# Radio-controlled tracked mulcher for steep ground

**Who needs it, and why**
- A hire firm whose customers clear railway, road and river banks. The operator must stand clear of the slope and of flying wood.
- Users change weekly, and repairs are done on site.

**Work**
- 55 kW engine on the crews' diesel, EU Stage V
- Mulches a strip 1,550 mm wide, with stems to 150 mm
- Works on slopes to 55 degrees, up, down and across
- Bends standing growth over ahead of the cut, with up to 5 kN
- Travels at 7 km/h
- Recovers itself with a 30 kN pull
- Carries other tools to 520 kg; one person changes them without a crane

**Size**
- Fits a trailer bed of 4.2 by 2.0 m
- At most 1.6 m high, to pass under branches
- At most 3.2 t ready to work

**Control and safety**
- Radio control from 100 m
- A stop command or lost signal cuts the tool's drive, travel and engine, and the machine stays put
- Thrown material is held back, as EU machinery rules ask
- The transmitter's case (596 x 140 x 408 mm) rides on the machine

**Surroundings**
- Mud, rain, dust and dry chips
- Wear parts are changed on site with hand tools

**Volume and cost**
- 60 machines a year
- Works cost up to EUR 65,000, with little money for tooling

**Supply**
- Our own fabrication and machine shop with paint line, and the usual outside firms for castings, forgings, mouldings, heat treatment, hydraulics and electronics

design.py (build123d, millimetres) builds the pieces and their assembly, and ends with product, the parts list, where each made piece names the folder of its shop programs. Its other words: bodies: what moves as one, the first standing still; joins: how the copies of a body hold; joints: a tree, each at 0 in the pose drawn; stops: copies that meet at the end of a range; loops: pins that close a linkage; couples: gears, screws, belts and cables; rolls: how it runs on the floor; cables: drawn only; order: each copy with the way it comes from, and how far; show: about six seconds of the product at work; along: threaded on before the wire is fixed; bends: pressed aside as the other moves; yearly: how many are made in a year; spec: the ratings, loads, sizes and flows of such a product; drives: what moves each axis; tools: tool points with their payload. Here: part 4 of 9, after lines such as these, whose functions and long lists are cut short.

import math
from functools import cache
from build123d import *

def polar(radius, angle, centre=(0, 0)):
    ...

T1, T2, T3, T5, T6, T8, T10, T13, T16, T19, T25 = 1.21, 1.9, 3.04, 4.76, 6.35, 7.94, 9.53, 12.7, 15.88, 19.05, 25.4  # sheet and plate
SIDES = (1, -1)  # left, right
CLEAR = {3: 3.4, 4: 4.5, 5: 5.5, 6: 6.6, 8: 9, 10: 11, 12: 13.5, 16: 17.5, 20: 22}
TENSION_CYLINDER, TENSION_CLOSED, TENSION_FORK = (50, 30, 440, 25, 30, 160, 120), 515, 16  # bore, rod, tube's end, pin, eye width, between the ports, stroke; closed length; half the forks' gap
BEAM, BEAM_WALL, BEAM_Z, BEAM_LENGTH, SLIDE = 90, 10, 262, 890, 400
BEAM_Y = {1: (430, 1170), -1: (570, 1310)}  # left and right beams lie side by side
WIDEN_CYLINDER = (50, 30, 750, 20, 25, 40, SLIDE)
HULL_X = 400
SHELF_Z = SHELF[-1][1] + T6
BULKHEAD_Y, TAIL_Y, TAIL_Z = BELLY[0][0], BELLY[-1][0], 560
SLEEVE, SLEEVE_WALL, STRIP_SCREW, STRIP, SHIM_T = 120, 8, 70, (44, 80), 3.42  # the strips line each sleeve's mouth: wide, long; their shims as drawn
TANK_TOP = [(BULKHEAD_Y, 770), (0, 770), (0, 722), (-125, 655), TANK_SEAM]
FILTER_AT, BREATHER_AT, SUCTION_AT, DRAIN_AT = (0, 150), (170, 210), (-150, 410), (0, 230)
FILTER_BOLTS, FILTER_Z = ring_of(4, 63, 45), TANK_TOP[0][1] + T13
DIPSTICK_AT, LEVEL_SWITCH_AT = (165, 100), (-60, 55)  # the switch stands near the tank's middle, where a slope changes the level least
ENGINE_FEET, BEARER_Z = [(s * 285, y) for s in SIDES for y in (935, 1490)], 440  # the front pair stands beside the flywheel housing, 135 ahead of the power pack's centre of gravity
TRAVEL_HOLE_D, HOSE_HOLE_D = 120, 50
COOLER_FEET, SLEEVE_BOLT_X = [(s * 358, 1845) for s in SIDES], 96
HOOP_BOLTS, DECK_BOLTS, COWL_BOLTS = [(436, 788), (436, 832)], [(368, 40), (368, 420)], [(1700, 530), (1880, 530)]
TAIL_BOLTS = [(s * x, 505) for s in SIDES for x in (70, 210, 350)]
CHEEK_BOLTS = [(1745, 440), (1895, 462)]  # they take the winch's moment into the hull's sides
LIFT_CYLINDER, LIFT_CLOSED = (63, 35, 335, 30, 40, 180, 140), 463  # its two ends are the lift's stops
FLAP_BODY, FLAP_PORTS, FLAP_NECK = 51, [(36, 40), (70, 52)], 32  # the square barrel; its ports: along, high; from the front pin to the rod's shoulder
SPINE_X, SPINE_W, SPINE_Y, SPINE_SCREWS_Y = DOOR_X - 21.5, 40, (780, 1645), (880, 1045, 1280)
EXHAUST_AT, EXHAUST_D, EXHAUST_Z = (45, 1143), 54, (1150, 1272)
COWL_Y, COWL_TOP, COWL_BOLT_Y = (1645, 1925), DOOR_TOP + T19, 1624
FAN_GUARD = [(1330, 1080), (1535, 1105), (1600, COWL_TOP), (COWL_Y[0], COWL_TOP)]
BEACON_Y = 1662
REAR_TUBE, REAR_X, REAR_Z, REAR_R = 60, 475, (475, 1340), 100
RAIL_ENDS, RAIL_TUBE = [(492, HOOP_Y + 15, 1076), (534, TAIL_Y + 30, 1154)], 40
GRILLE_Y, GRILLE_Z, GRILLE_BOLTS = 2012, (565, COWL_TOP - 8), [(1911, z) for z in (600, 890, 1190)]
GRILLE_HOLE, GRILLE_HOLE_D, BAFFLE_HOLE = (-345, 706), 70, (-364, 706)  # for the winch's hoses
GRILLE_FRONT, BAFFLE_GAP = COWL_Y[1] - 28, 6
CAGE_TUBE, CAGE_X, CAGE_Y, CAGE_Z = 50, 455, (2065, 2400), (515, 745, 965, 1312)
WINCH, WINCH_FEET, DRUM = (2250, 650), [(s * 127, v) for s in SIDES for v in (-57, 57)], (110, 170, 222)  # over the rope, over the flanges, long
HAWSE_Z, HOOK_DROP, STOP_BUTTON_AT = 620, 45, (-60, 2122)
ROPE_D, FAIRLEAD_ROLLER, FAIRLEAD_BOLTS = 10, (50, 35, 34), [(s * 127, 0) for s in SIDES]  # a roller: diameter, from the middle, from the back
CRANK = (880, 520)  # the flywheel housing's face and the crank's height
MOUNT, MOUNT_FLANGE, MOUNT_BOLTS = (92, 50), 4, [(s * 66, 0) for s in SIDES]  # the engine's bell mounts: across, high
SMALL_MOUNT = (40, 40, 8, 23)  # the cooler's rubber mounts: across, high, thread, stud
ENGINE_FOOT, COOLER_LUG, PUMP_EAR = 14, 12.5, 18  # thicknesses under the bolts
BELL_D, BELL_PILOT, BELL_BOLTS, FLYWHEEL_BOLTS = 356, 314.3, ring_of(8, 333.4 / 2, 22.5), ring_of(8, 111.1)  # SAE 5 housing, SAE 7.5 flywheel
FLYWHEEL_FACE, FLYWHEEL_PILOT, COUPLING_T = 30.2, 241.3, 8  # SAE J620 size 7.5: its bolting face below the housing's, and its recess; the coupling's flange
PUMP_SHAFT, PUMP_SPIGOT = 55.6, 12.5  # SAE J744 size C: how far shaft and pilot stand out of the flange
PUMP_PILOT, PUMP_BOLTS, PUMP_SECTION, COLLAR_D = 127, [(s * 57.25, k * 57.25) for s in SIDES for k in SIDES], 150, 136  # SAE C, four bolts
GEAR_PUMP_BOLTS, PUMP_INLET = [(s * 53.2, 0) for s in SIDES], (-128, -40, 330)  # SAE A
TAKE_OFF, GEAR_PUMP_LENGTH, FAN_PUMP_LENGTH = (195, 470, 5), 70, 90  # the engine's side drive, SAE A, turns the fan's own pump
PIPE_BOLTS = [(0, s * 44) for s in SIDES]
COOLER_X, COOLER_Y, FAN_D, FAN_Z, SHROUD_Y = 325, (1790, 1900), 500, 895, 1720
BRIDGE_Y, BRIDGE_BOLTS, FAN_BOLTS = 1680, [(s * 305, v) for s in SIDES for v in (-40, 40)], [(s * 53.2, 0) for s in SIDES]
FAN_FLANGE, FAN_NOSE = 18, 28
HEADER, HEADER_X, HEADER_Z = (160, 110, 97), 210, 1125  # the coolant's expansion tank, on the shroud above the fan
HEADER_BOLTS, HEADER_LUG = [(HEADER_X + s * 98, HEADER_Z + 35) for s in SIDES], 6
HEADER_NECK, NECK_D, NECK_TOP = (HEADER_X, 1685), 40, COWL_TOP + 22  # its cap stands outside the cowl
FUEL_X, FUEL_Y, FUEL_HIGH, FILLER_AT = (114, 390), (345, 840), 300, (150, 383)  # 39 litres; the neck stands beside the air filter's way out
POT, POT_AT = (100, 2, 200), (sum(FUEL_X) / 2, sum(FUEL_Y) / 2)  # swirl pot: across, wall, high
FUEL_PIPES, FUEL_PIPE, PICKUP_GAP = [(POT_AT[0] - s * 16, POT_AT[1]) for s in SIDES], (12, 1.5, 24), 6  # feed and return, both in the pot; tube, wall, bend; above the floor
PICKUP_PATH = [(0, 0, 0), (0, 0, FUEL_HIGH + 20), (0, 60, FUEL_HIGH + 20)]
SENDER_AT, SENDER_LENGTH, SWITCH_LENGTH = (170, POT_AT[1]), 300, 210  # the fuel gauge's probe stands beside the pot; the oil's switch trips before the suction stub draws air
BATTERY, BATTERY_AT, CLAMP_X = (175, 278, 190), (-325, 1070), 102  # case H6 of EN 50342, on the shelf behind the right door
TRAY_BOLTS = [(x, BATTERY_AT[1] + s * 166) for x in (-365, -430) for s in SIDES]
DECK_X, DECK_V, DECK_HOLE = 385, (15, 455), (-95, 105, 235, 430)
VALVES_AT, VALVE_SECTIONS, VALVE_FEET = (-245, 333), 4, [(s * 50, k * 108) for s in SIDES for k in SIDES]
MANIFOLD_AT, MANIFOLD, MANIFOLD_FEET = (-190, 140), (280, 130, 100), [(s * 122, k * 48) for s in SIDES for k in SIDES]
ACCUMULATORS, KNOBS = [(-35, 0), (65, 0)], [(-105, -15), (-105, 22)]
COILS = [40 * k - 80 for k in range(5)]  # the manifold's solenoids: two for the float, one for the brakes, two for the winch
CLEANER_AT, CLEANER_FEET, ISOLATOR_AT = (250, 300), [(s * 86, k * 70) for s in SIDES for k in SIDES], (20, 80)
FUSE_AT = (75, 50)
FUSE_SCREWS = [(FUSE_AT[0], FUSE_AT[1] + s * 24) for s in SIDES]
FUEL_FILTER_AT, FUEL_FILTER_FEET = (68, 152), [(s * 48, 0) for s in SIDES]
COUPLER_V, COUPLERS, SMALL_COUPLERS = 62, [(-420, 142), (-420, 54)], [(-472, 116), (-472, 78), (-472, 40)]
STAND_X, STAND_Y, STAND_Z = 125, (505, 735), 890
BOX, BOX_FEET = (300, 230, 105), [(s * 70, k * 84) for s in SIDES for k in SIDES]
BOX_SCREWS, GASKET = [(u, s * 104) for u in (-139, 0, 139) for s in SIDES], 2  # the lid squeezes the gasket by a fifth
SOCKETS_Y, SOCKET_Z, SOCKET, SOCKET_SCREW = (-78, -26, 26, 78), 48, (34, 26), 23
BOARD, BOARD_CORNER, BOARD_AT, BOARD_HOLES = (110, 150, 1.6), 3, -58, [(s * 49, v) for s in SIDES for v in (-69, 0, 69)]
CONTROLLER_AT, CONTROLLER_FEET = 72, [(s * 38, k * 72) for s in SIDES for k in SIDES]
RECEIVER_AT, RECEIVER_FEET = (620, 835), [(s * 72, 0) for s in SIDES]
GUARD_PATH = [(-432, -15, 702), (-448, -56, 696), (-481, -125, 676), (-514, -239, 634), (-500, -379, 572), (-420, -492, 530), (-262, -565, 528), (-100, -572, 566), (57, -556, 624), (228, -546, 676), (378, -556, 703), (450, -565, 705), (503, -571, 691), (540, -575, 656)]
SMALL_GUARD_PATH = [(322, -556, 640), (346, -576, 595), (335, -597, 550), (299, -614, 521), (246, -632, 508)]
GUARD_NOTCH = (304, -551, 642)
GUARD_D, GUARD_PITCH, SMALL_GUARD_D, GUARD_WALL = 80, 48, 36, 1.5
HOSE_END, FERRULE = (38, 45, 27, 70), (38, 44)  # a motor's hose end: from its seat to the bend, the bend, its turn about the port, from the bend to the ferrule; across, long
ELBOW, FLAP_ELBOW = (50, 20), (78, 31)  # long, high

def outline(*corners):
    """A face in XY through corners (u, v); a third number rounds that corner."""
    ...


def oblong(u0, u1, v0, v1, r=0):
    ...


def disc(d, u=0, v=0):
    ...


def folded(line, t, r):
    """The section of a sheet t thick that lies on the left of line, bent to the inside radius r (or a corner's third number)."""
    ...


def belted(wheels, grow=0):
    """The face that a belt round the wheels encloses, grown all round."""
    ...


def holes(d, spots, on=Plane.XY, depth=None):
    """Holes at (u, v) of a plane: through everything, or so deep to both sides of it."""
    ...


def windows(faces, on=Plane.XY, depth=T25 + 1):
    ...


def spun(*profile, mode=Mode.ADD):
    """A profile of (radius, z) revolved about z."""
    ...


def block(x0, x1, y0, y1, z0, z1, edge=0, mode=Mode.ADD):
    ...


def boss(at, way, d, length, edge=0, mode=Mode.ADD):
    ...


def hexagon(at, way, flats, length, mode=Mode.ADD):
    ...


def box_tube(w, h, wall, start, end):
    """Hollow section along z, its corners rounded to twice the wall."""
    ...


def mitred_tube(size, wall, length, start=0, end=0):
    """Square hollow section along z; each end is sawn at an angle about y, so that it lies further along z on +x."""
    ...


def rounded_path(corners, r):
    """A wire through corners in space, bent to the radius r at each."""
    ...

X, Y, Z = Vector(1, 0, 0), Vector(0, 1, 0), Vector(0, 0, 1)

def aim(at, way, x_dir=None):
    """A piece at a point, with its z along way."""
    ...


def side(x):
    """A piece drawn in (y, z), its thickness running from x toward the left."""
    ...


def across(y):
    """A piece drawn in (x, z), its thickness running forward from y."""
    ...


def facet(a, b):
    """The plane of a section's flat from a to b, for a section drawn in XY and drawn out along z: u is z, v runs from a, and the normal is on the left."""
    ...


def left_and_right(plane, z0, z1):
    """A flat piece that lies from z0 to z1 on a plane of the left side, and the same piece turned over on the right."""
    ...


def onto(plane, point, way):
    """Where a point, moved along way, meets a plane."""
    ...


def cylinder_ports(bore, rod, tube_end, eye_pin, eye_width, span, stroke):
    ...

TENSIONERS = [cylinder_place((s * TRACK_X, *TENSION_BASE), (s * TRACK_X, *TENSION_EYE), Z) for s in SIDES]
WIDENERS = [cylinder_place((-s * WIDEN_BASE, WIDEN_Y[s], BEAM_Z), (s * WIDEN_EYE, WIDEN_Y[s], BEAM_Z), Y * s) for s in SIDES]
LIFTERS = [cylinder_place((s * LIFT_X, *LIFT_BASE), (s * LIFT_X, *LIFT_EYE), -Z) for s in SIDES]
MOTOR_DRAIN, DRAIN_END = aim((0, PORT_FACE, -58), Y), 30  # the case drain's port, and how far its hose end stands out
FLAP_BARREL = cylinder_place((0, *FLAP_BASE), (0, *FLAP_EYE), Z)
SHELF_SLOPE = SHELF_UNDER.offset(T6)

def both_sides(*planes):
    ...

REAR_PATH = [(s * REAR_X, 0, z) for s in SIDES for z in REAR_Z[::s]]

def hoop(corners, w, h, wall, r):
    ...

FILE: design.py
@cache
def make_aerial():
    with BuildPart() as aerial:
        spun((0, -14), (6, -14), (6, 0), (40, 0), (38, 28, 14), (0, 30))
    return aerial.part


def slots(us, vs, long, wide):
    return [oblong(u - long / 2, u + long / 2, v - wide / 2, v + wide / 2) for u in us for v in vs]


def spaced(count, pitch, middle=0):
    return [middle + (k - (count - 1) / 2) * pitch for k in range(count)]


COWL_SECTION = [(-HULL_X, 505), (-HULL_X, COWL_TOP), (HULL_X, COWL_TOP), (HULL_X, 505)]
BEACON_SCREWS = [(s * 64, BEACON_Y + 5) for s in SIDES]


@cache
def make_cowl():
    y0, y1 = COWL_Y
    top = Plane.XY.offset(COWL_TOP)
    with BuildPart() as cowl:
        extrude(Plane(across(y0)) * folded(COWL_SECTION, T3, 6), y1 - y0, dir=Y)
        windows(slots(spaced(2, 120, (y0 + y1) / 2), spaced(16, 36, 885), 100, 16), Plane.YZ, HULL_X + T5)
        windows(slots(spaced(15, 36), [1765], 16, 70), top, T5)
        holes(CLEAR[8], COWL_BOLTS, Plane.YZ)
        holes(CLEAR[8], GRILLE_BOLTS, Plane.YZ)
        holes(14, [(0, BEACON_Y)], top, T5)
        holes(NECK_D + 12, [HEADER_NECK], top, T5)
        holes(CLEAR[8], COOLER_FEET, top, T5)
        holes(CLEAR[6], BEACON_SCREWS, top, T5)
    return cowl.part


@cache
def make_fan_guard():
    low, steep = facet(*FAN_GUARD[:2]), facet(*FAN_GUARD[1:3])
    columns = [x for x in spaced(31, 24) if abs(abs(x) - SPINE_X) > 34]
    with BuildPart() as guard:
        extrude(folded(FAN_GUARD, T3, 5), HULL_X - 6, both=True)
        windows(slots(spaced(31, 24), spaced(3, 58, 100), 13, 46), low, T5)
        windows(slots(columns, spaced(3, 34, 70), 13, 26) + slots((-SPINE_X, SPINE_X), [90], SPINE_W + 8, 76), steep, T5)
        holes(CLEAR[10], [(s * SPINE_X, COWL_BOLT_Y) for s in SIDES], Plane(origin=(0, COWL_TOP, 0), x_dir=Z, z_dir=Y), T5)
    return guard.part


@cache
def make_beacon_base():
    with BuildPart() as base:
        extrude(oblong(-74, 74, -8, 18, 10), 4)
        boss((0, 0, 0), Z, 110, 12)
        holes(CLEAR[6], [(x, y - BEACON_Y) for x, y in BEACON_SCREWS])
    return base.part


@cache
def make_beacon_lens():
    with BuildPart() as lens:
        spun((0, 0), (53, 0), (51, 32, 6), (0, 34))
    return lens.part


@cache
def make_rear_hoop():
    with BuildPart() as tube:
        hoop(REAR_PATH, REAR_TUBE, REAR_TUBE, 5, REAR_R)
        holes(16.5, [(0, RAIL_ENDS[1][2])], Plane.YZ)
    return tube.part


@cache
def make_hoop_cross_tube():
    half = REAR_X - REAR_TUBE / 2
    with BuildPart() as tube:
        box_tube(REAR_TUBE, REAR_TUBE, 5, -half, half)
        for d, wall in ((CLEAR[10], -1), (25, 1)):  # the bolts clamp its front wall, and a socket reaches them through the rear one
            holes(d, [(0, x) for x, _ in TAIL_BOLTS], Plane.YZ.offset(wall * REAR_TUBE / 2), 10)
    return tube.part


@cache
def make_tail_cheek():
    rear, low, top = TAIL_Y + REAR_TUBE, TAIL_BOLTS[0][1] - REAR_TUBE / 2, COWL_SECTION[0][1] - 2
    saddle = [(TAIL_Y, top), (TAIL_Y, low, 10), (rear, low, 10), (rear, low + REAR_TUBE - 8)]
    with BuildPart() as cheek:  # welded round the cross tube, it reaches forward along the hull's side
        extrude(outline((1712, 410, 25), (1712, 470, 25), (1790, top, 30), *saddle, (rear + 25, low + REAR_TUBE - 8, 8), (rear + 25, 440, 40), (1920, 385, 60), (1790, 385, 60)), T13)
        holes(CLEAR[16], CHEEK_BOLTS)
    return cheek.part


@cache
def make_rear_grille():
    line = [(-HULL_X, GRILLE_FRONT), (-HULL_X, GRILLE_Y), (HULL_X, GRILLE_Y), (HULL_X, GRILLE_FRONT)]
    vents = slots(spaced(6, 126), spaced(19, 34, sum(GRILLE_Z) / 2), 108, 16)
    with BuildPart() as grille:
        extrude(Pos(0, 0, GRILLE_Z[0]) * folded(line[::-1], T2, 3), GRILLE_Z[1] - GRILLE_Z[0])
        windows([vent for vent in vents if (vent.center() - Vector(GRILLE_HOLE)).length > 65] + [disc(GRILLE_HOLE_D, *GRILLE_HOLE)], Plane(across(GRILLE_Y)), T5)
        holes(CLEAR[8], GRILLE_BOLTS, Plane.YZ)
    return grille.part


@cache
def make_cooler_baffle():
    x, (low, high) = COOLER_X + BAFFLE_GAP, COOLER_Z
    with BuildPart() as baffle:  # keeps the hot air from returning round the cooler; it comes out with the grille once the cage is swung aside
        extrude(oblong(0.5 - HULL_X, HULL_X - 0.5, TAIL_Z + 2, COWL_TOP - 2, 8), T2)
        windows([oblong(-x, x, low - BAFFLE_GAP, high + BAFFLE_GAP, 5)])
        holes(HOSE_HOLE_D, [BAFFLE_HOLE])
    return baffle.part


@cache
def make_cage_lug():
    with BuildPart() as lug:
        extrude(outline((-21, -25), (21, -25), (21, 20, 14), (-21, 20, 14)), T13)
        holes(CLEAR[16], [(0, 0)])
    return lug.part


RAIL_RUN = Vector(RAIL_ENDS[1]) - Vector(RAIL_ENDS[0])
ROD_END_REACH = 58


@cache
def make_side_rail():
    with BuildPart() as rail:
        box_tube(RAIL_TUBE, RAIL_TUBE, 3, ROD_END_REACH + T19, RAIL_RUN.length - ROD_END_REACH - T19)
    return rail.part


@cache
def make_rail_end():
    with BuildPart() as end:
        extrude(oblong(-RAIL_TUBE / 2, RAIL_TUBE / 2, -RAIL_TUBE / 2, RAIL_TUBE / 2, 6), T19)
        holes(16, [(0, 0)])
    return end.part


@cache
def make_rod_eye():
    """Its shank points along z, its ball's bore along x."""
    with BuildPart() as eye:
        boss((-7.5, 0, 0), X, 42, 15, 1)
        boss((0, 0, 16), Z, 16, ROD_END_REACH + 4)
        Sphere(14.3, mode=Mode.SUBTRACT)
    return eye.part


@cache
def make_rod_ball():
    with BuildPart() as ball:
        Sphere(14.25)
        Cylinder(20, 21, mode=Mode.INTERSECT)
        Hole(8.02)
    return ball.part


@cache
def make_ring_pin():
    with BuildPart() as part:  # its sprung ring folds over the stud's end
        boss((0, -16, 0), Y, 6, 36)
        block(-6, 6, 8, 22, -4, 6, 1)
        with Locations(Pos(0, -2, 4) * Rot(-20, 0, 0)):
            Torus(19, 1.6)
    return part.part


def rail_places(along_rail, turn=1):
    return both_sides(Plane(origin=Vector(RAIL_ENDS[0]) + RAIL_RUN.normalized() * along_rail, x_dir=RAIL_RUN.cross(Z), z_dir=RAIL_RUN * turn))


def rail_ends(inset):
    return [place for pair in zip(rail_places(inset), rail_places(RAIL_RUN.length - inset, -1)) for place in pair]


def rail_studs(*ends, out=0):
    return [aim((s * (x + out), y, z), X * s, Y * s) for s in SIDES for x, y, z in ends]


HOOP_FEET = left_and_right(Plane.XY.offset(SHELF_Z), 0, T19)


# ==== Rear cage and winch
BRACE_RUN = Vector(0, CAGE_Y[0] + CAGE_TUBE / 2 - CAGE_Y[1], CAGE_Z[2] - CAGE_Z[1])
BRACE_ANGLE = math.degrees(math.atan2(BRACE_RUN.Z, -BRACE_RUN.Y))
CAGE_LOW, CAGE_IN = CAGE_Z[0] - CAGE_TUBE / 2, CAGE_X - CAGE_TUBE / 2
TRAY_Z, HAWSE_Y = CAGE_Z[0] + CAGE_TUBE / 2, CAGE_Y[1] + CAGE_TUBE / 2


@cache
def make_cage_post():
    with BuildPart() as post:
        box_tube(CAGE_TUBE, CAGE_TUBE, 4, CAGE_LOW, CAGE_Z[3])
    return post.part


@cache
def make_cage_bar():
    with BuildPart() as bar:
        box_tube(CAGE_TUBE, CAGE_TUBE, 4, -CAGE_IN, CAGE_IN)
    return bar.part


@cache
def make_cage_sill():
    with BuildPart() as sill:
        mitred_tube(CAGE_TUBE, 4, -BRACE_RUN.Y, 0, -45)
    return sill.part


@cache
def make_cage_stub():
    with BuildPart() as stub:
        mitred_tube(CAGE_TUBE, 4, CAGE_Z[1] - CAGE_Z[0], 45, (BRACE_ANGLE - 90) / 2)
    return stub.part


@cache
def make_cage_brace():
    with BuildPart() as brace:
        mitred_tube(CAGE_TUBE, 4, BRACE_RUN.length, (90 - BRACE_ANGLE) / 2, -BRACE_ANGLE)
    return brace.part


@cache
def make_cage_cap():
    with BuildPart() as cap_:
        extrude(oblong(-CAGE_X - 30, CAGE_X + 30, CAGE_Y[0] - 32, CAGE_Y[0] + 90, 20), T5)
        holes(22.5, [STOP_BUTTON_AT])
    return cap_.part


@cache
def make_winch_tray():
    with BuildPart() as tray:
        extrude(oblong(2 - CAGE_IN, CAGE_IN - 2, CAGE_Y[0] - 10, CAGE_Y[1] + 10, 8), T13)
        holes(CLEAR[12], [(x, WINCH[0] + v) for x, v in WINCH_FEET])
    return tray.part


@cache
def make_hawse_plate():
    with BuildPart() as plate:
        extrude(oblong(-160, 160, CAGE_Z[0] - 12, CAGE_Z[1] + 5, 12), T13)
        windows([oblong(-100, 100, HAWSE_Z - 45, HAWSE_Z + 45, 17)])
        holes(12, [(x, HAWSE_Z) for x, _ in FAIRLEAD_BOLTS])
    return plate.part


@cache
def make_fairlead():
    d, apart, out = FAIRLEAD_ROLLER
    with BuildPart() as fairlead:  # four rollers, drawn as one with their frame
        extrude(oblong(-150, 150, -70, 70, 12), 6)
        windows([oblong(-95, 95, -40, 40, 10)])
        holes(CLEAR[12], FAIRLEAD_BOLTS)
        for s in SIDES:
            block(s * 102, s * 108, -70, 70, 0, out + d / 2)
            boss((-100, s * apart, out), X, d, 200, 2)
            boss((-108, s * apart, out), X, 16, 216)
            boss((s * 80, -62, out + d + 2), Y, d, 124, 2)
            boss((s * 80, -70, out + d + 2), Y, 16, 140)
            for k in SIDES:
                block(s * 60, s * 108, k * 64, k * 70, 0, out + d + 22)
    return fairlead.part


@cache
def make_tow_plate():
    with BuildPart() as plate:
        extrude(outline((HAWSE_Y - 75, CAGE_LOW + 30, 8), (HAWSE_Y + 45, CAGE_LOW + 45, 30), (HAWSE_Y + 45, CAGE_LOW + 120, 30), (HAWSE_Y - 40, CAGE_LOW + 150, 8)), T10)
        holes(28, [(HAWSE_Y + 17, CAGE_LOW + 84)])
    return plate.part


@cache
def make_winch():
    """x runs along the drum"""
    foot, half = TRAY_Z + T13 - WINCH[1], DRUM[2] / 2 + 0.5
    with BuildPart() as winch:
        for s in SIDES:
            extrude(Plane.YZ.offset(s * half) * outline((-80, foot), (80, foot), (92, 20, 30), (60, 108, 20), (-60, 108, 20), (-92, 20, 30)), 34, dir=X * s)
            boss((-half, s * 48, 92), X, 14, 2 * half)  # tie bars
        boss((half + 34, 0, 0), X, 150, 120, 8)  # planetary gear and brake
        boss((-half - 34, 0, 0), -X, 95, 150, 6)  # orbital motor
        block(-half - 170, -half - 90, -40, 40, 40, 85, 3)
        boss((-half, 0, 0), X, 30, 2 * half)
        holes(12, WINCH_FEET, Plane.XY.offset(foot), 22)
    return winch.part


@cache
def make_winch_drum():
    rope, flange, half = DRUM[0] / 2, DRUM[1] / 2, DRUM[2] / 2
    with BuildPart() as drum:
        spun((15.05, -half), (flange, -half), (flange, 6 - half), (rope, 6 - half), (rope, half - 6), (flange, half - 6), (flange, half), (15.05, half))
    return drum.part


@cache
def make_hook():
    """It hangs from the origin."""
    with BuildPart() as hook:
        extrude(outline((-20, 0, 16), (20, 0, 16), (20, -42, 10), (44, -85, 30), (30, -135, 35), (-34, -135, 30), (-48, -75, 4), (-34, -72, 4), (-20, -108, 14), (12, -108, 14), (16, -78, 14), (-20, -42, 10)), 10, both=True)
        holes(20, [(0, -20)])
    return hook.part


@cache
def make_stop_button():
    with BuildPart() as button_:
        spun((0, -45), (10, -45), (10, -16), (11, -16), (11, 0), (15, 0), (15, 10), (10, 10), (10, 18), (20, 18), (20, 26), (12, 32), (0, 33))
    return button_.part


@cache
def make_bush_nut(d, flats):
    with BuildPart() as ring:
        hexagon((0, 0, 0), Z, flats, 6)
        Hole(d / 2)
    return ring.part


FAIRLEAD_PLACE, ROPE_BEND = aim((0, HAWSE_Y + T13, HAWSE_Z), Y, -X), (FAIRLEAD_ROLLER[0] + ROPE_D) / 2
HOOK_AT = (0, HAWSE_Y + T13 + FAIRLEAD_ROLLER[2] + ROPE_BEND, HAWSE_Z - FAIRLEAD_ROLLER[1])


# ==== Engine and pumps
MOUNT_TOP = BEARER_Z + MOUNT[1]
ENGINE_PLACE, BELL_PLACE = Pos(0, *CRANK), aim((0, *CRANK), -Y, X)
FEET_ON_ENGINE = [(x, y - CRANK[0]) for x, y in ENGINE_FEET]
OUTLET = (EXHAUST_AT[0], EXHAUST_AT[1] - CRANK[0], EXHAUST_Z[0] - CRANK[1])
TAKE_OFF_PLACE = aim(TAKE_OFF, -Y, X)
PUMP_LENGTH, PUMP_ROWS = 3 * PUMP_SECTION + 20, [45 + k * (PUMP_SECTION - 8) for k in range(3)]


@cache
def make_engine():
    """y runs along the crank from the flywheel housing's face"""
    foot = MOUNT_TOP - CRANK[1]
    with BuildPart() as engine:
        boss((0, 0, 0), Y, BELL_D, 110)
        block(-125, 125, 105, 640, -70, 270, 12)  # crankcase
        block(-105, 105, 150, 600, -185, -60, 20)  # sump
        block(-105, 105, 120, 610, 260, 360, 8)  # head
        block(-80, 80, 135, 595, 350, 410, 16)  # rocker cover
        boss((0, 630, 0), Y, 150, 50, 4)
        boss((0, 630, 210), Y, 110, 50, 4)  # water pump
        for x, y in FEET_ON_ENGINE:
            block(x / 3, x * 1.14, y - 32, y + 32, foot, foot + ENGINE_FOOT, 3)
        block(-175, -100, 170, 560, 280, 345, 14)  # inlet manifold
        boss((-165, 105, 70), Y, 90, 60, 5)
        boss((-165, 150, 70), Y, 100, 150, 5)  # starter
        boss((-170, 450, 60), Z, 95, 130, 8)  # oil filter
        boss((185, 410, 150), Y, 135, 140, 10)  # alternator
        block(115, TAKE_OFF[0] + 70, TAKE_OFF[1], TAKE_OFF[1] + 45, TAKE_OFF[2] - 55, TAKE_OFF[2] + 55, 6)  # side drive
        block(100, 160, 170, 560, 280, 330, 14)  # exhaust manifold
        for y in (250, 330):
            boss((195, y, 300), Y, 130, 60, 14)  # turbocharger
        boss((195, 225, 300), Y, 60, 200)
        boss((185, 360, 340), (-0.55, 0, 1), 62, 170)
        boss((OUTLET[0], 20, OUTLET[2] - 110), Y, 190, 400, 14)  # oxidation catalyst and particle filter
        for y in (160, 320):
            block(-10, 75, y, y + 30, 400, 450)
        block(OUTLET[0] - 36, OUTLET[0] + 36, OUTLET[1] - 58, OUTLET[1] + 58, OUTLET[2] - 40, OUTLET[2], 3)
        boss((0, 0, 0), Y, BELL_PILOT, 80, mode=Mode.SUBTRACT)
        boss((0, 79, 0), Y, 70.1, 60, mode=Mode.SUBTRACT)
        holes(10, BELL_BOLTS, Plane.XZ, 20)
        holes(10, GEAR_PUMP_BOLTS, Plane(TAKE_OFF_PLACE), 20)
        holes(CLEAR[12], FEET_ON_ENGINE, Plane.XY.offset(foot), 16)
        holes(8, PIPE_BOLTS, Plane(OUTLET), 16)
        holes(EXHAUST_D - 4, [(0, 0)], Plane(OUTLET), 30)
    return engine.part


@cache
def make_flywheel():
    face, recess = -FLYWHEEL_FACE, FLYWHEEL_PILOT / 2
    with BuildPart() as wheel:  # with the crankshaft's end
        spun((0, -138.8), (35, -138.8), (35, -79.5), (150, -79.5), (150, face + 6), (recess, face + 6), (recess, face), (60, face), (60, -60), (0, -60))
        holes(8, FLYWHEEL_BOLTS, Plane.XY.offset(face), 16)
    return wheel.part


def spline(grow=0):
    """SAE C shaft, 14 teeth, 12/24 pitch."""
    return outline(*[polar(r + grow, 360 * (k + step) / 14) for k in range(14) for r, step in ((13.3, 0), (15.6, 0.2), (15.6, 0.5), (13.3, 0.7))])


@cache
def make_coupling():
    face, rim, back = -FLYWHEEL_FACE, FLYWHEEL_PILOT / 2 - 0.05, T13 - PUMP_SHAFT - 1
    with BuildPart() as coupling:
        spun((0, back), (48, back), (56, face), (rim, face), (rim, face + COUPLING_T), (56, face + COUPLING_T), (48, -14), (30, -14), (30, -6), (0, -6))
        extrude(spline(0.04), back, mode=Mode.SUBTRACT)
        holes(CLEAR[8], FLYWHEEL_BOLTS)
    return coupling.part


@cache
def make_pump_flange():
    with BuildPart() as flange:
        extrude(disc(BELL_D + 6), T13)
        holes(COLLAR_D + 0.6, [(0, 0)])
        holes(CLEAR[10], BELL_BOLTS)
        holes(CLEAR[12], PUMP_BOLTS)
    return flange.part


@cache
def make_centring_disc():
    """Its rim fits the flywheel housing's pilot and its bore the pump's, each with 0.06 of play; the pump's screws clamp it to the flange."""
    rim, bore, collar, top = BELL_PILOT / 2 - 0.03, PUMP_PILOT / 2 + 0.03, COLLAR_D / 2, T13 - 0.7
    with BuildPart() as ring:  # its rim is stepped back, 7 clear of the coupling's screws
        spun((bore, -16), (95, -16), (96, -15), (96, -7), (rim - 1, -7), (rim, -6), (rim, 0), (collar, 0), (collar, top - 1), (collar - 1, top), (bore + 1, top), (bore, top - 1))
        holes(12, PUMP_BOLTS)
    return ring.part


@cache
def make_triple_pump():
    """z runs forward from its flange"""
    with BuildPart() as pump:
        extrude(oblong(-73, 73, -73, 73, 15), PUMP_EAR)
        boss((0, 0, -PUMP_SPIGOT), Z, PUMP_PILOT, PUMP_LENGTH + PUMP_SPIGOT)
        for k, start in enumerate(PUMP_ROWS):
            block(-44 if k == 0 else -80, 44 if k == 0 else 80, -80, 75, start, start + 70, 10)
            block(-82, 82, -70, 60, start + 75, start + PUMP_SECTION - 9, 6)  # ports
            block(-40, 40, 70, 105, start + 10, start + 60, 4)  # stroke control
            boss((-85, 90, start + 35), X, 36, 170, 3)  # its two solenoids
        boss((-80, PUMP_INLET[1], PUMP_INLET[2] - 35), -X, 44, 50)  # the suction elbow
        boss(PUMP_INLET, -Z, 48, 62, 3)
        holes(CLEAR[12], PUMP_BOLTS, depth=PUMP_EAR + 1)
        holes(10, GEAR_PUMP_BOLTS, Plane.XY.offset(PUMP_LENGTH), 20)
        boss((0, 0, -PUMP_SPIGOT), Z, 35.1, 60 + PUMP_SPIGOT, mode=Mode.SUBTRACT)
        boss((0, 0, 19.9), Z, 45.1, 20.2, mode=Mode.SUBTRACT)
    return pump.part


@cache
def make_pump_shaft():
    with BuildPart() as shaft:
        boss((0, 0, -14), Z, 35, 73.8)
        boss((0, 0, 20), Z, 45, 20)  # its bearing's seat
        extrude(Pos(0, 0, -14) * spline(), 14 - PUMP_SHAFT)
    return shaft.part


@cache
def make_gear_pump(length):
    with BuildPart() as pump:
        extrude(oblong(-68, 68, -22, 22, 20), 12)
        block(-38, 38, -52, 52, 0, length, 8)
        holes(CLEAR[10], GEAR_PUMP_BOLTS)
    return pump.part


@cache
def make_rubber_mount(d, high, m, stud_length):
    with BuildPart() as mount:
        spun((0, -stud_length), (m / 2, -stud_length), (m / 2, 0), (d / 2, 0), (d / 2, 3), (d / 2 - 1, high / 2, 30), (d / 2, high - 3), (d / 2, high), (m / 2, high), (m / 2, high - m), (0, high - m))
    return mount.part


@cache
def make_engine_mount():
    r, high, ear = MOUNT[0] / 2, MOUNT[1], MOUNT_BOLTS[0][0]
    with BuildPart() as mount:  # its steel bell is captive in the base, and stops the rubber's travel every way
        extrude(belted([(-ear, 0, 15), (0, 0, r + 1), (ear, 0, 15), (0, 0, r + 1)]), MOUNT_FLANGE)
        spun((0, 0), (r - 8, 0), (r - 10, 16), (r, 16), (r - 3, high, 12), (6, high), (6, high - 16), (0, high - 16))
        holes(CLEAR[10], MOUNT_BOLTS)
    return mount.part


@cache
def make_pipe_flange():
    with BuildPart() as flange:
        extrude(oblong(-35, 35, -57, 57, 22), T6)
        holes(EXHAUST_D + 0.3, [(0, 0)])
        holes(CLEAR[8], PIPE_BOLTS)
    return flange.part


@cache
def make_tail_pipe():
    with BuildPart() as pipe:
        extrude(disc(EXHAUST_D).cut(disc(EXHAUST_D - 4)), EXHAUST_Z[1] - EXHAUST_Z[0] - 1)
    return pipe.part


@cache
def make_rain_cap():
    r = EXHAUST_D / 2
    with BuildPart() as cap_:  # a clamp band, and a lid with its counterweight
        spun((r, -30), (r + 2, -30), (r + 2, -4), (r, -4))
        block(-r - 22, -r - 1, -4, 4, -28, 6)
        block(-r - 20, 0, -2, 2, 1.5, 12)
        boss((0, 0, 0.2), Z, EXHAUST_D + 10, 2)
        boss((-r - 26, -5, 2), Y, 50, 10, 1)
    return cap_.part


COOLER_Z = (TAIL_Z + SMALL_MOUNT[1], COWL_TOP - SMALL_MOUNT[1])
PUMP_PLACE = BELL_PLACE * Pos(0, 0, T13)
FAN_PUMP_PLACE = ENGINE_PLACE * TAKE_OFF_PLACE
PIPE_PLACE = Pos(*EXHAUST_AT, EXHAUST_Z[0])


# ==== Cooling
SHROUD_THREADS = [(u, FAN_Z + v) for u, v in BRIDGE_BOLTS] + HEADER_BOLTS

@cache
def make_cooler():
    (y0, y1), (z0, z1) = COOLER_Y, COOLER_Z
    with BuildPart() as cooler:  # water, charge air and oil side by side, with the fan's shroud
        block(-COOLER_X, COOLER_X, y0, y1, z0, z1, 5)
        block(-COOLER_X, COOLER_X, SHROUD_Y, y0 + 6, z0 + 10, z1 - 10, 3)
        boss((0, SHROUD_Y, FAN_Z), Y, FAN_D + 12, y0 - SHROUD_Y, mode=Mode.SUBTRACT)
        windows(slots(spaced(3, 210), [FAN_Z], 196, 470), Plane(across(y1)), 6)
        windows(slots([x for core in spaced(3, 210) for x in spaced(16, 12, core)], [FAN_Z], 9, 460), Plane(across(y1)), y1 - y0)  # air ways between the flat tubes
        for x, y in COOLER_FEET:
            for z in (z0, z1 - COOLER_LUG):
                block(x * 0.85, x * 1.09, y - 32, y + 32, z, z + COOLER_LUG)
        holes(CLEAR[8], COOLER_FEET, Plane.XY.offset(FAN_Z))
        holes(8, SHROUD_THREADS, Plane(across(SHROUD_Y)), 16)
    return cooler.part


@cache
def make_expansion_tank():
    (wide, deep, high), z = HEADER, HEADER_BOLTS[0][1]
    with BuildPart() as tank:  # its level is seen through the fan guard's slots
        block(HEADER_X - wide / 2, HEADER_X + wide / 2, SHROUD_Y - deep, SHROUD_Y, HEADER_Z, HEADER_Z + high)
        fillet(tank.edges(), 10)
        block(HEADER_X - wide / 2 + 3, HEADER_X + wide / 2 - 3, SHROUD_Y - deep + 3, SHROUD_Y - 3, HEADER_Z + 3, HEADER_Z + high - 3, 6, Mode.SUBTRACT)
        for x, _ in HEADER_BOLTS:
            s = math.copysign(1, x - HEADER_X)
            block(x - s * 26, x + s * 12, SHROUD_Y - HEADER_LUG, SHROUD_Y, z - 14, z + 14)
        boss((*HEADER_NECK, NECK_TOP), -Z, NECK_D, NECK_TOP - HEADER_Z - high)
        boss((*HEADER_NECK, NECK_TOP), -Z, NECK_D - 8, NECK_TOP - HEADER_Z - high + 4, mode=Mode.SUBTRACT)
        holes(CLEAR[8], HEADER_BOLTS, Plane(across(SHROUD_Y)), T8)
    return tank.part


@cache
def make_pressure_cap():
    r = NECK_D / 2
    with BuildPart() as cap_:
        spun((0, 0), (r, 0), (r, -14), (r + 9, -14), (r + 9, 6, 4), (0, 8))
    return cap_.part


@cache
def make_fan_bridge():
    half = [(COOLER_X, SHROUD_Y), (280, SHROUD_Y), (245, BRIDGE_Y)]
    with BuildPart() as bridge:
        extrude(folded([*half, *[(-x, y) for x, y in half[::-1]]], T5, 8), 70, both=True)
        holes(84, [(0, 0)], Plane(across(BRIDGE_Y)), T6)
        holes(CLEAR[10], FAN_BOLTS, Plane(across(BRIDGE_Y)), T6)
        holes(CLEAR[8], BRIDGE_BOLTS, Plane(across(SHROUD_Y)), T6)
    return bridge.part


@cache
def make_fan_motor():
    with BuildPart() as motor:
        extrude(oblong(-68, 68, -46, 46, 30), FAN_FLANGE)
        boss((0, 0, -85), Z, 82.55, 85 + FAN_NOSE, 2)
        holes(10, FAN_BOLTS)
        boss((0, 0, -20), Z, 18.1, 21 + FAN_NOSE, mode=Mode.SUBTRACT)
    return motor.part


@cache
def make_fan_grille():
    rim = FAN_D / 2 + 10
    with BuildPart() as grille:  # wire rings 8 mm apart on six spokes
        spun((15, 0), (40, 0), (40, 4), (15, 4))
        for r in range(48, round(rim) + 1, 11):
            spun((r, 3), (r + 3, 3), (r + 3, 6), (r, 6))
        with PolarLocations((30 + rim) / 2, 6, 30):
            Box(rim - 30, 6, 4, align=(Align.CENTER, Align.CENTER, Align.MIN))
    return grille.part


@cache
def make_fan():
    blade = Solid.make_loft([(Plane.YZ.offset(r).location * Pos(0, 72) * Rot(0, 0, pitch) * oblong(-chord / 2, chord / 2, -2, 2)).outer_wire() for r, chord, pitch in ((55, 56, 42), (FAN_D / 2 - 6, 96, 24))], ruled=True)
    with BuildPart() as fan:
        spun((0, -19.8), (9, -19.8), (9, 48), (66, 48), (66, 96), (0, 96))
        add([blade.rotate(Axis.Z, 360 * k / 7) for k in range(7)])
    return fan.part


FAN_PLACE = aim((0, BRIDGE_Y, FAN_Z), Y, X)


# ==== Fuel tank and battery
PAD_Z = BEAM_Z + SLEEVE / 2 + T13
FUEL_Z = (PAD_Z + T5, PAD_Z + T5 + FUEL_HIGH)
PAD_BOLTS = [(SLEEVE_BOLT_X, BEAM_Y[s][0]) for s in SIDES]
BATTERY_PLACE = Pos(*BATTERY_AT, SHELF_Z + T6)
FILTER = Pos(*FILTER_AT, FILTER_Z)


@cache
def make_fuel_tank_shell():
    (y0, y1), (z0, z1) = FUEL_Y, FUEL_Z
    with BuildPart() as shell:
        extrude(folded([(y0, z1), (y0, z0), (y1, z0), (y1, z1)], T2, 3), FUEL_X[1] - FUEL_X[0])
    return shell.part


@cache
def make_fuel_tank_end():
    (y0, y1), (z0, z1) = FUEL_Y, FUEL_Z
    with BuildPart() as end:
        extrude(outline((y0 + T2, z1), (y0 + T2, z0 + T2, 3), (y1 - T2, z0 + T2, 3), (y1 - T2, z1)), T2)
    return end.part


@cache
def make_fuel_tank_top():
    with BuildPart() as top:
        extrude(oblong(*FUEL_X, *FUEL_Y), T2)
        holes(60.3, [FILLER_AT])
        holes(12.3, FUEL_PIPES)
        holes(24, [SENDER_AT])
    return top.part


@cache
def make_fuel_tank_foot():
    with BuildPart() as foot:
        extrude(oblong(SLEEVE_BOLT_X - 18, FUEL_X[1] - 15, -25, 25, 6), T5)
        holes(CLEAR[10], [(SLEEVE_BOLT_X, 0)])
    return foot.part


@cache
def make_fuel_pickup():
    d, wall, r = FUEL_PIPE
    with BuildPart() as pipe:
        sweep(disc(d).cut(disc(d - 2 * wall)), rounded_path(PICKUP_PATH, r))
    return pipe.part


@cache
def make_swirl_pot():
    d, wall, high = POT
    with BuildPart() as pot:  # fills through two small holes at the floor and from the return, and keeps the feed covered while the fuel runs away down a slope
        extrude(disc(d).cut(disc(d - 2 * wall)), high)
        holes(4, [(0, 6)], Plane.YZ)
    return pot.part


@cache
def make_filler_neck():
    with BuildPart() as neck:
        spun((27, -5), (30, -5), (30, 270), (27, 270))
    return neck.part


@cache
def make_filler_cap():
    with BuildPart() as cap_:
        spun((0, 270), (30.05, 270), (30.05, 252), (38, 252), (38, 278, 4), (0, 280))
    return cap_.part


@cache
def make_battery_tray():
    x, y = BATTERY_AT
    with BuildPart() as tray:
        extrude(oblong(x - CLAMP_X - 18, x + CLAMP_X + 18, y - 180, y + 180, 10), T6)
        holes(CLEAR[8], TRAY_BOLTS)
        holes(CLEAR[8], [(x + s * CLAMP_X, y) for s in SIDES])
    return tray.part


@cache
def make_battery_frame():
    wide, long = BATTERY[0] / 2 + 0.3, BATTERY[1] / 2 + 0.3
    with BuildPart() as frame:
        extrude(oblong(-CLAMP_X - 14, CLAMP_X + 14, -long - 11, long + 11, 8), T10)
        windows([oblong(-wide, wide, -long, long, 2)])
        holes(8, [(s * CLAMP_X, 0) for s in SIDES])
    return frame.part


@cache
def make_battery():
    wide, long, high = BATTERY
    with BuildPart() as battery:
        block(-wide / 2, wide / 2, -long / 2, long / 2, 0, high, 3)
        for s in SIDES:
            block(wide / 2 - 55, wide / 2, s * (long / 2 - 55), s * long / 2, high - 20, high, mode=Mode.SUBTRACT)
            boss((wide / 2 - 28, s * (long / 2 - 28), high - 20), Z, 18, 18)
    return battery.part


@cache
def make_battery_clamp():
    with BuildPart() as bar:
        extrude(oblong(-CLAMP_X - 13, CLAMP_X + 13, -16, 16, 6), T6)
        holes(CLEAR[8], [(s * CLAMP_X, 0) for s in SIDES])
    return bar.part


@cache
def make_return_filter():
    with BuildPart() as filter_:
        spun((0, -250), (44, -250), (44, 0), (74, 0), (74, 10), (50, 10), (50, 72), (0, 72))
        for way, d in (((0, 1, 0), 40), ((-1, 0, 0), 34)):
            boss((0, 0, 40), way, d, 78, 2)
        holes(CLEAR[8], FILTER_BOLTS)
    return filter_.part


@cache
def make_filter_cap():
    with BuildPart() as cap_:
        spun((0, 72), (52, 72), (52, 90, 4), (0, 92))
        hexagon((0, 0, 90), Z, 27, 12)
    return cap_.part


@cache
def make_breather():
    with BuildPart() as breather:
        spun((0, -12), (10, -12), (10, 0), (12, 0), (12, 110), (32, 110), (32, 160, 10), (0, 162))
        hexagon((0, 0, 0), Z, 30, 14)
    return breather.part


@cache
def make_dipstick():
    with BuildPart() as stick:  # its grooves mark full and low
        marks = [corner for z in (-150, -100) for corner in ((3, z - 1), (2, z), (3, z + 1))]
        spun((0, -200), (3, -200), *marks, (3, -12), (10, -12), (10, 0), (15, 0), (15, 6), (10, 8), (10, 20), (19, 20), (19, 34, 4), (0, 34))
    return stick.part


@cache
def make_level_probe(length):
    with BuildPart() as probe:
        spun((0, -length), (8, -length), (8, -12), (10, -12), (10, 0), (13, 0), (13, 20, 2), (0, 20))
        hexagon((0, 0, 0), Z, 30, 8)
    return probe.part


LEVEL_SWITCH_PLACE, SENDER_PLACE = Pos(*LEVEL_SWITCH_AT, TANK_TOP[0][1] + T13), Pos(*SENDER_AT, FUEL_Z[1] + T2 + T13)


# ==== Valve deck
DECK = SHELF_SLOPE.offset(T5).location
DECK_FEET = [(at[0] + u, at[1] + v) for at, feet in ((VALVES_AT, VALVE_FEET), (CLEANER_AT, CLEANER_FEET), (FUEL_FILTER_AT, FUEL_FILTER_FEET), (MANIFOLD_AT, MANIFOLD_FEET)) for u, v in feet]
STAND_MIDDLE = sum(STAND_Y) / 2


@cache
def make_valve_deck():
    filler = SHELF_SLOPE.to_local_coords(onto(SHELF_SLOPE, (*FILLER_AT, 0), Z))
    with BuildPart() as deck:
        extrude(oblong(-DECK_X, DECK_X, *DECK_V, 10), T5)
        windows([oblong(*DECK_HOLE, 25)])
        holes(82, [(filler.X, filler.Y)])
        holes(CLEAR[10], [(s * x, v) for s in SIDES for x, v in DECK_BOLTS])
        holes(CLEAR[8], DECK_FEET)
        holes(4, FUSE_SCREWS)
        holes(22.5, [ISOLATOR_AT])
    return deck.part


@cache
def make_box_leg():
    y0, y1 = STAND_Y
    with BuildPart() as leg:
        extrude(outline(*[(y, onto(Plane(DECK), (0, y, 0), Z).Z) for y in STAND_Y], (y1, STAND_Z - T5), (y0, STAND_Z - T5)), T6)
        windows([oblong(y0 + 35, y1 - 35, 735, 785, 20)])
        holes(6, [(RECEIVER_AT[0] + u, RECEIVER_AT[1] + v) for u, v in RECEIVER_FEET])
    return leg.part


@cache
def make_box_seat():
    with BuildPart() as seat:
        extrude(oblong(-STAND_X, STAND_X, *STAND_Y), T5)
        holes(CLEAR[6], [(u, STAND_MIDDLE + v) for u, v in BOX_FEET])
    return seat.part


@cache
def make_valve_bank():
    with BuildPart() as bank:
        block(-65, 65, -120, 120, 0, 10, 2)
        for v in spaced(VALVE_SECTIONS, 46):
            block(-55, 55, v - 22.7, v + 22.7, 9, 120, 2)
            for s in SIDES:
                boss((s * 54, v, 50), X * s, 38, 54, 3)  # solenoid
                block(s * 70, s * 100, v - 14, v + 14, 66, 96, 2)  # its plug
                hexagon((s * 28, v, 120), Z, 19, 18)
        block(-40, 40, -97, 97, 9, 110)
        holes(CLEAR[8], VALVE_FEET)
    return bank.part


@cache
def make_manifold():
    wide, long, high = MANIFOLD
    with BuildPart() as manifold:  # load holding and float for the lift, tensioning, brake release and winch
        block(-wide / 2, wide / 2, -long / 2, long / 2, 0, 10, 1)
        block(-wide / 2, wide / 2, -36, 36, 9, high, 2)
        block(-105, 105, -long / 2, long / 2, 9, high, 2)
        for u in COILS:
            boss((u, -long / 2, 55), -Y, 34, 45, 3)  # cartridge solenoids
        holes(16, ACCUMULATORS + KNOBS, Plane.XY.offset(high), 14)
        holes(CLEAR[8], MANIFOLD_FEET)
    return manifold.part


@cache
def make_accumulator():
    with BuildPart() as vessel:
        spun((0, -12), (8, -12), (8, 0), (16, 0), (16, 18), (46, 28, 34), (46, 122, 34), (10, 130), (10, 145), (0, 145))
    return vessel.part


@cache
def make_needle_valve():
    with BuildPart() as valve:
        spun((0, -12), (8, -12), (8, 0), (6, 0), (6, 34), (17, 34), (17, 52, 3), (0, 52))
        hexagon((0, 0, 0), Z, 22, 14)
    return valve.part


@cache
def make_air_cleaner():
    with BuildPart() as cleaner:
        boss((0, -140, 95), Y, 150, 270, 10)
        boss((0, 125, 95), Y, 60, 35)
        boss((0, -80, 160), Z, 60, 45)
        for v in (-70, 70):
            block(-100, 100, v - 14, v + 14, 0, 10, 2)
            block(-50, 50, v - 14, v + 14, 9, 50)
        holes(CLEAR[8], CLEANER_FEET)
    return cleaner.part


@cache
def make_fuel_filter():
    with BuildPart() as filter_:
        block(-60, 60, -14, 14, 0, 10, 2)
        spun((0, 0), (28, 0), (36, 30), (36, 140), (40, 140), (40, 170, 6), (0, 170))
        holes(CLEAR[8], FUEL_FILTER_FEET)
    return filter_.part


@cache
def make_isolator():
    with BuildPart() as switch:
        spun((0, -24), (10, -24), (10, -16), (11, -16), (11, 0), (26, 0), (26, 34, 5), (8, 34), (8, 48), (0, 48))
        block(-32, 12, -6, 6, 44, 62, 2)
    return switch.part


@cache
def make_main_fuse():
    with BuildPart() as holder:
        block(-8, 8, -30, 30, 0, 3.5, 1)
        block(-32, 32, -14, 14, 0, 26, 3)
        holes(CLEAR[4], [(x - FUSE_AT[0], y - FUSE_AT[1]) for x, y in FUSE_SCREWS])
    return holder.part


@cache
def make_coupler_plate():
    with BuildPart() as plate:
        extrude(outline((-494, 0), (-392, 0), (-392, 170, 20), (-440, 170, 20), (-494, 138, 20)), T8)
        holes(27.5, COUPLERS)
        holes(16.5, SMALL_COUPLERS)
    return plate.part


@cache
def make_coupler():
    """Flat-face coupler, both halves, with the hose's ferrule."""
    with BuildPart() as coupler:
        spun((0, -45), (12, -45), (12, -18), (13.5, -18), (13.5, 0), (21, 0), (21, 70), (23, 70), (23, 120), (20, 120), (20, 150), (13, 150), (13, 180), (19, 180), (19, 232), (0, 232))
        for z in (0, 140):
            hexagon((0, 0, z), Z, 41, 22)
    return coupler.part


@cache
def make_small_coupler():
    with BuildPart() as coupler:
        spun((0, -30), (7, -30), (7, -18), (8, -18), (8, 0), (12, 0), (12, 45), (14, 45), (14, 85), (8, 85), (8, 115), (11, 115), (11, 150), (0, 150))
        for z in (0, 85):
            hexagon((0, 0, z), Z, 24, 14)
    return coupler.part


COUPLER_PLACE = SHELF_SLOPE.location * across(COUPLER_V)
ON_MANIFOLD = DECK * Pos(*MANIFOLD_AT, MANIFOLD[2])


# ==== Control box
BOX_PLACE = Pos(0, STAND_MIDDLE, STAND_Z + T10)
BOX_TRAY = BOX_PLACE * Pos(0, 0, T3 + T6)
SOCKET_WALL = Plane(origin=(-BOX[0] / 2, 0, SOCKET_Z), x_dir=Y, z_dir=-X)
SOCKET_SCREWS = [(y, s * SOCKET_SCREW) for y in SOCKETS_Y for s in SIDES]
BOARD_SPOTS, CONTROLLER_SPOTS = [(BOARD_AT + u, v) for u, v in BOARD_HOLES], [(CONTROLLER_AT + u, v) for u, v in CONTROLLER_FEET]


@cache
def make_box_shell():
    wide, long, high = BOX
    with BuildPart() as shell:
        extrude(Plane.XZ * folded([(-wide / 2, high), (-wide / 2, 0), (wide / 2, 0), (wide / 2, high)], T3, 4), long / 2, both=True)
        windows(slots(SOCKETS_Y, [0], *SOCKET), SOCKET_WALL, T5)
        holes(CLEAR[4], SOCKET_SCREWS, SOCKET_WALL, T5)
    return shell.part


@cache
def make_box_foot():
    with BuildPart() as foot:  # no screw passes through the box's floor
        extrude(oblong(-14, 14, -100, 100, 6), T10)
        holes(6, [(0, v) for _, v in BOX_FEET[:2]])
    return foot.part


@cache
def make_box_tray():
    with BuildPart() as tray:
        extrude(oblong(-120, 122, -84, 84, 8), T6)
        holes(4, BOARD_SPOTS + CONTROLLER_SPOTS)
    return tray.part


@cache
def make_box_end():
    half, high = BOX[0] / 2 - T3, BOX[2]
    with BuildPart() as end:
        extrude(outline((-half, high), (-half, T3, 4), (half, T3, 4), (half, high)), T3)
    return end.part


def box_rim():
    return oblong(-BOX[0] / 2, BOX[0] / 2, -BOX[1] / 2, BOX[1] / 2, 3)


def box_ring(t, screw_hole):
    extrude(box_rim(), t)
    windows([oblong(22 - BOX[0] / 2, BOX[0] / 2 - 22, 22 - BOX[1] / 2, BOX[1] / 2 - 22, 8)])
    holes(screw_hole, BOX_SCREWS)


@cache
def make_box_frame():
    with BuildPart() as frame:
        box_ring(T6, 5)
    return frame.part


@cache
def make_box_gasket():
    with BuildPart() as gasket:
        box_ring(GASKET, CLEAR[5])
    return gasket.part


@cache
def make_box_lid():
    with BuildPart() as lid:
        extrude(box_rim(), T3)
        holes(CLEAR[5], BOX_SCREWS)
    return lid.part


@cache
def make_socket():
    wide, high = SOCKET
    with BuildPart() as socket:
        block(-21, 21, -29, 29, 0, 6, 1)
        block(0.3 - wide / 2, wide / 2 - 0.3, 0.3 - high / 2, high / 2 - 0.3, -14, 20)
        block(-6, 6, -high / 2 - 1.2, high / 2 + 1.2, 12, 16)  # the plug's latches hook behind this
        holes(4, [(0, s * SOCKET_SCREW) for s in SIDES])
    return socket.part


@cache
def make_plug():
    wide, high = SOCKET
    with BuildPart() as plug:
        block(-21, 21, -17, 17, 7, 46, 3)
        boss((0, 0, 45), Z, 24, 14)
        block(-wide / 2, wide / 2, -high / 2, high / 2, 6, 20, mode=Mode.SUBTRACT)
        block(-6.3, 6.3, -18, 18, 11.75, 16.3, mode=Mode.SUBTRACT)
    return plug.part


@cache
def make_relay_board():
    wide, long, thick = BOARD
    with BuildPart() as board:
        extrude(oblong(-wide / 2, wide / 2, -long / 2, long / 2, BOARD_CORNER), thick)
        holes(4.3, BOARD_HOLES)
    return board.part


@cache
def make_board_post():
    with BuildPart() as post:
        hexagon((0, 0, 0), Z, 7, 10)
        boss((0, 0, 0), -Z, 4, 5.5)
        boss((0, 0, 10), -Z, 4, 7, mode=Mode.SUBTRACT)
    return post.part


@cache
def make_controller():
    with BuildPart() as controller:
        block(-48, 48, -80, 80, 0, 5, 1)
        block(-48, 48, -62, 62, 4, 42, 4)
        block(-20, 20, -45, 45, 40, 58, 2)  # its 50-way plug
        holes(CLEAR[4], CONTROLLER_FEET)
    return controller.part


@cache
def make_receiver():
    with BuildPart() as receiver:
        block(-84, 84, -20, 20, 0, 5, 1)
        block(-60, 60, -45, 45, 0, 48, 4)
        boss((0, 40, 38), Y, 14, 25, 1)  # socket for the aerial's lead
        holes(CLEAR[6], RECEIVER_FEET)
    return receiver.part


BOX_TOP = BOX[2] + T6
RECEIVER_PLACE = Pos(0, *RECEIVER_AT) * side(STAND_X)
SOCKET_PLACES = [BOX_PLACE * SOCKET_WALL.location * Pos(y, 0, 0) for y in SOCKETS_Y]


# ==== Hoses and the transmitter's case
def spiral_guard(points, d, pitch):
    """A flat band wound round a run of hoses, with a narrow gap between its turns."""
    path = Edge.make_spline([Vector(p) for p in points])
    steps, band = 8 * round(path.length / pitch - 1), 7.4  # in eighths of a turn
    rails = [[] for _ in range(4)]
    for k in range(steps + 1):
        for rail, (r, ahead) in zip(rails, ((d / 2, 0), (d / 2, band), (d / 2 - GUARD_WALL, band), (d / 2 - GUARD_WALL, 0))):
            at = (k + ahead) / (steps + band)
            way = path.tangent_at(at)
            flat = way.cross(Z if abs(path.tangent_at(0).Z) < 0.7 else Y).normalized()
            rail.append(path.position_at(at) + flat.rotate(Axis((0, 0, 0), way), 45 * k) * r)
    quarters = [[Edge.make_three_point_arc(*rail[k : k + 3]) for rail in rails] for k in range(0, steps, 2)]
    walls = [Face.make_surface_from_curves(a, b) for arcs in quarters for a, b in zip(arcs, arcs[1:] + arcs[:1])]
    ends = [Face.make_surface_from_curves(Edge.make_line(rails[0][k], rails[1][k]), Edge.make_line(rails[3][k], rails[2][k])) for k in (0, -1)]
    add(Solid(Shell(walls + ends)), clean=False)


@cache
def make_hose_guard():
    with BuildPart() as guard:
        spiral_guard(GUARD_PATH, GUARD_D, GUARD_PITCH)
        add(Solid.make_cylinder(22, 32, Plane(GUARD_NOTCH)), mode=Mode.SUBTRACT, clean=False)  # the flap's hoses leave it here
    return guard.part


@cache
def make_small_hose_guard():
    with BuildPart() as guard:
        spiral_guard(SMALL_GUARD_PATH, SMALL_GUARD_D, GUARD_PITCH / 2)
    return guard.part


FERRULE_WAY = Z.rotate(Axis.X, -HOSE_END[1]).rotate(Axis.Z, HOSE_END[2])
FERRULE_AT = Z * HOSE_END[0] + FERRULE_WAY * HOSE_END[3]


@cache
def make_hose_end():
    path = rounded_path([Vector(), Z * HOSE_END[0], FERRULE_AT], 45)
    with BuildPart() as end:
        sweep(disc(22), path)
        hexagon((0, 0, -14), Z, 36, 22)  # the swivel nut
        boss((0, 0, 8), Z, 30, 4, 1)
        boss((0, 0, 0), -Z, 30, 14, mode=Mode.SUBTRACT)
        boss(FERRULE_AT - FERRULE_WAY * 6, FERRULE_WAY, 28, 7, 1)
        boss(FERRULE_AT, FERRULE_WAY, *FERRULE, 2)
    return end.part


@cache
def make_drain_hose_end():
    with BuildPart() as end:
        spun((0, -12), (11, -12), (11, 0), (16, 0), (16, 3), (13, 3), (13, 20), (15, 20), (15, DRAIN_END - 1), (14, DRAIN_END), (0, DRAIN_END))
        hexagon((0, 0, 3), Z, 30, 7)
        hexagon((0, 0, 12), Z, 27, 7)
    return end.part


@cache
def make_flap_hose_end():
    long, high = FLAP_ELBOW
    with BuildPart() as end:
        boss((0, 0, -9), Z, 12, high + 9)
        hexagon((0, 0, 0), Z, 17, 7)  # the elbow's locknut
        block(-7, 8, -7, 7, high - 8, high + 7, 2)
        boss((0, 0, high), X, 11, long - 20)
        hexagon((14, 0, high), X, 19, 16)  # the hose's swivel nut
        boss((long - 34, 0, high), X, 18, 34, 1)
    return end.part


@cache
def make_hose_elbow():
    long, high = ELBOW
    path = rounded_path([(0, 0, 0), (0, 0, high), (long - 30, 0, high)], 9)
    with BuildPart() as elbow:
        sweep(disc(11), path)
        boss((0, 0, 0), -Z, 12, 9)
        hexagon((0, 0, 0), Z, 17, 8)
        boss((long - 32, 0, high), X, 17, 32, 1)
    return elbow.part


@cache
def make_port_breather():
    with BuildPart() as breather:
        spun((0, -8), (6, -8), (6, 0), (7, 0), (7, 9, 2), (0, 9))
        hexagon((0, 0, 0), Z, 17, 5)
    return breather.part


def elbows(barrel, cylinder, *turns):
    return [barrel * Pos(at) * Rot(0, 0, turn) for at, turn in zip(cylinder_ports(*cylinder), turns)]


TENSION_ELBOWS = [elbows(at, TENSION_CYLINDER, 180)[0] for at in TENSIONERS]  # the rod's side only breathes
WIDEN_ELBOWS, LIFT_ELBOWS = [e for at in WIDENERS for e in elbows(at, WIDEN_CYLINDER, 180, 0)], [e for at in LIFTERS for e in elbows(at, LIFT_CYLINDER, 180, 180)]
FLAP_ELBOWS = [FLAP_BARREL * Pos(x, 0, z) * Rot(0, 0, 90) for x, z in FLAP_PORTS]
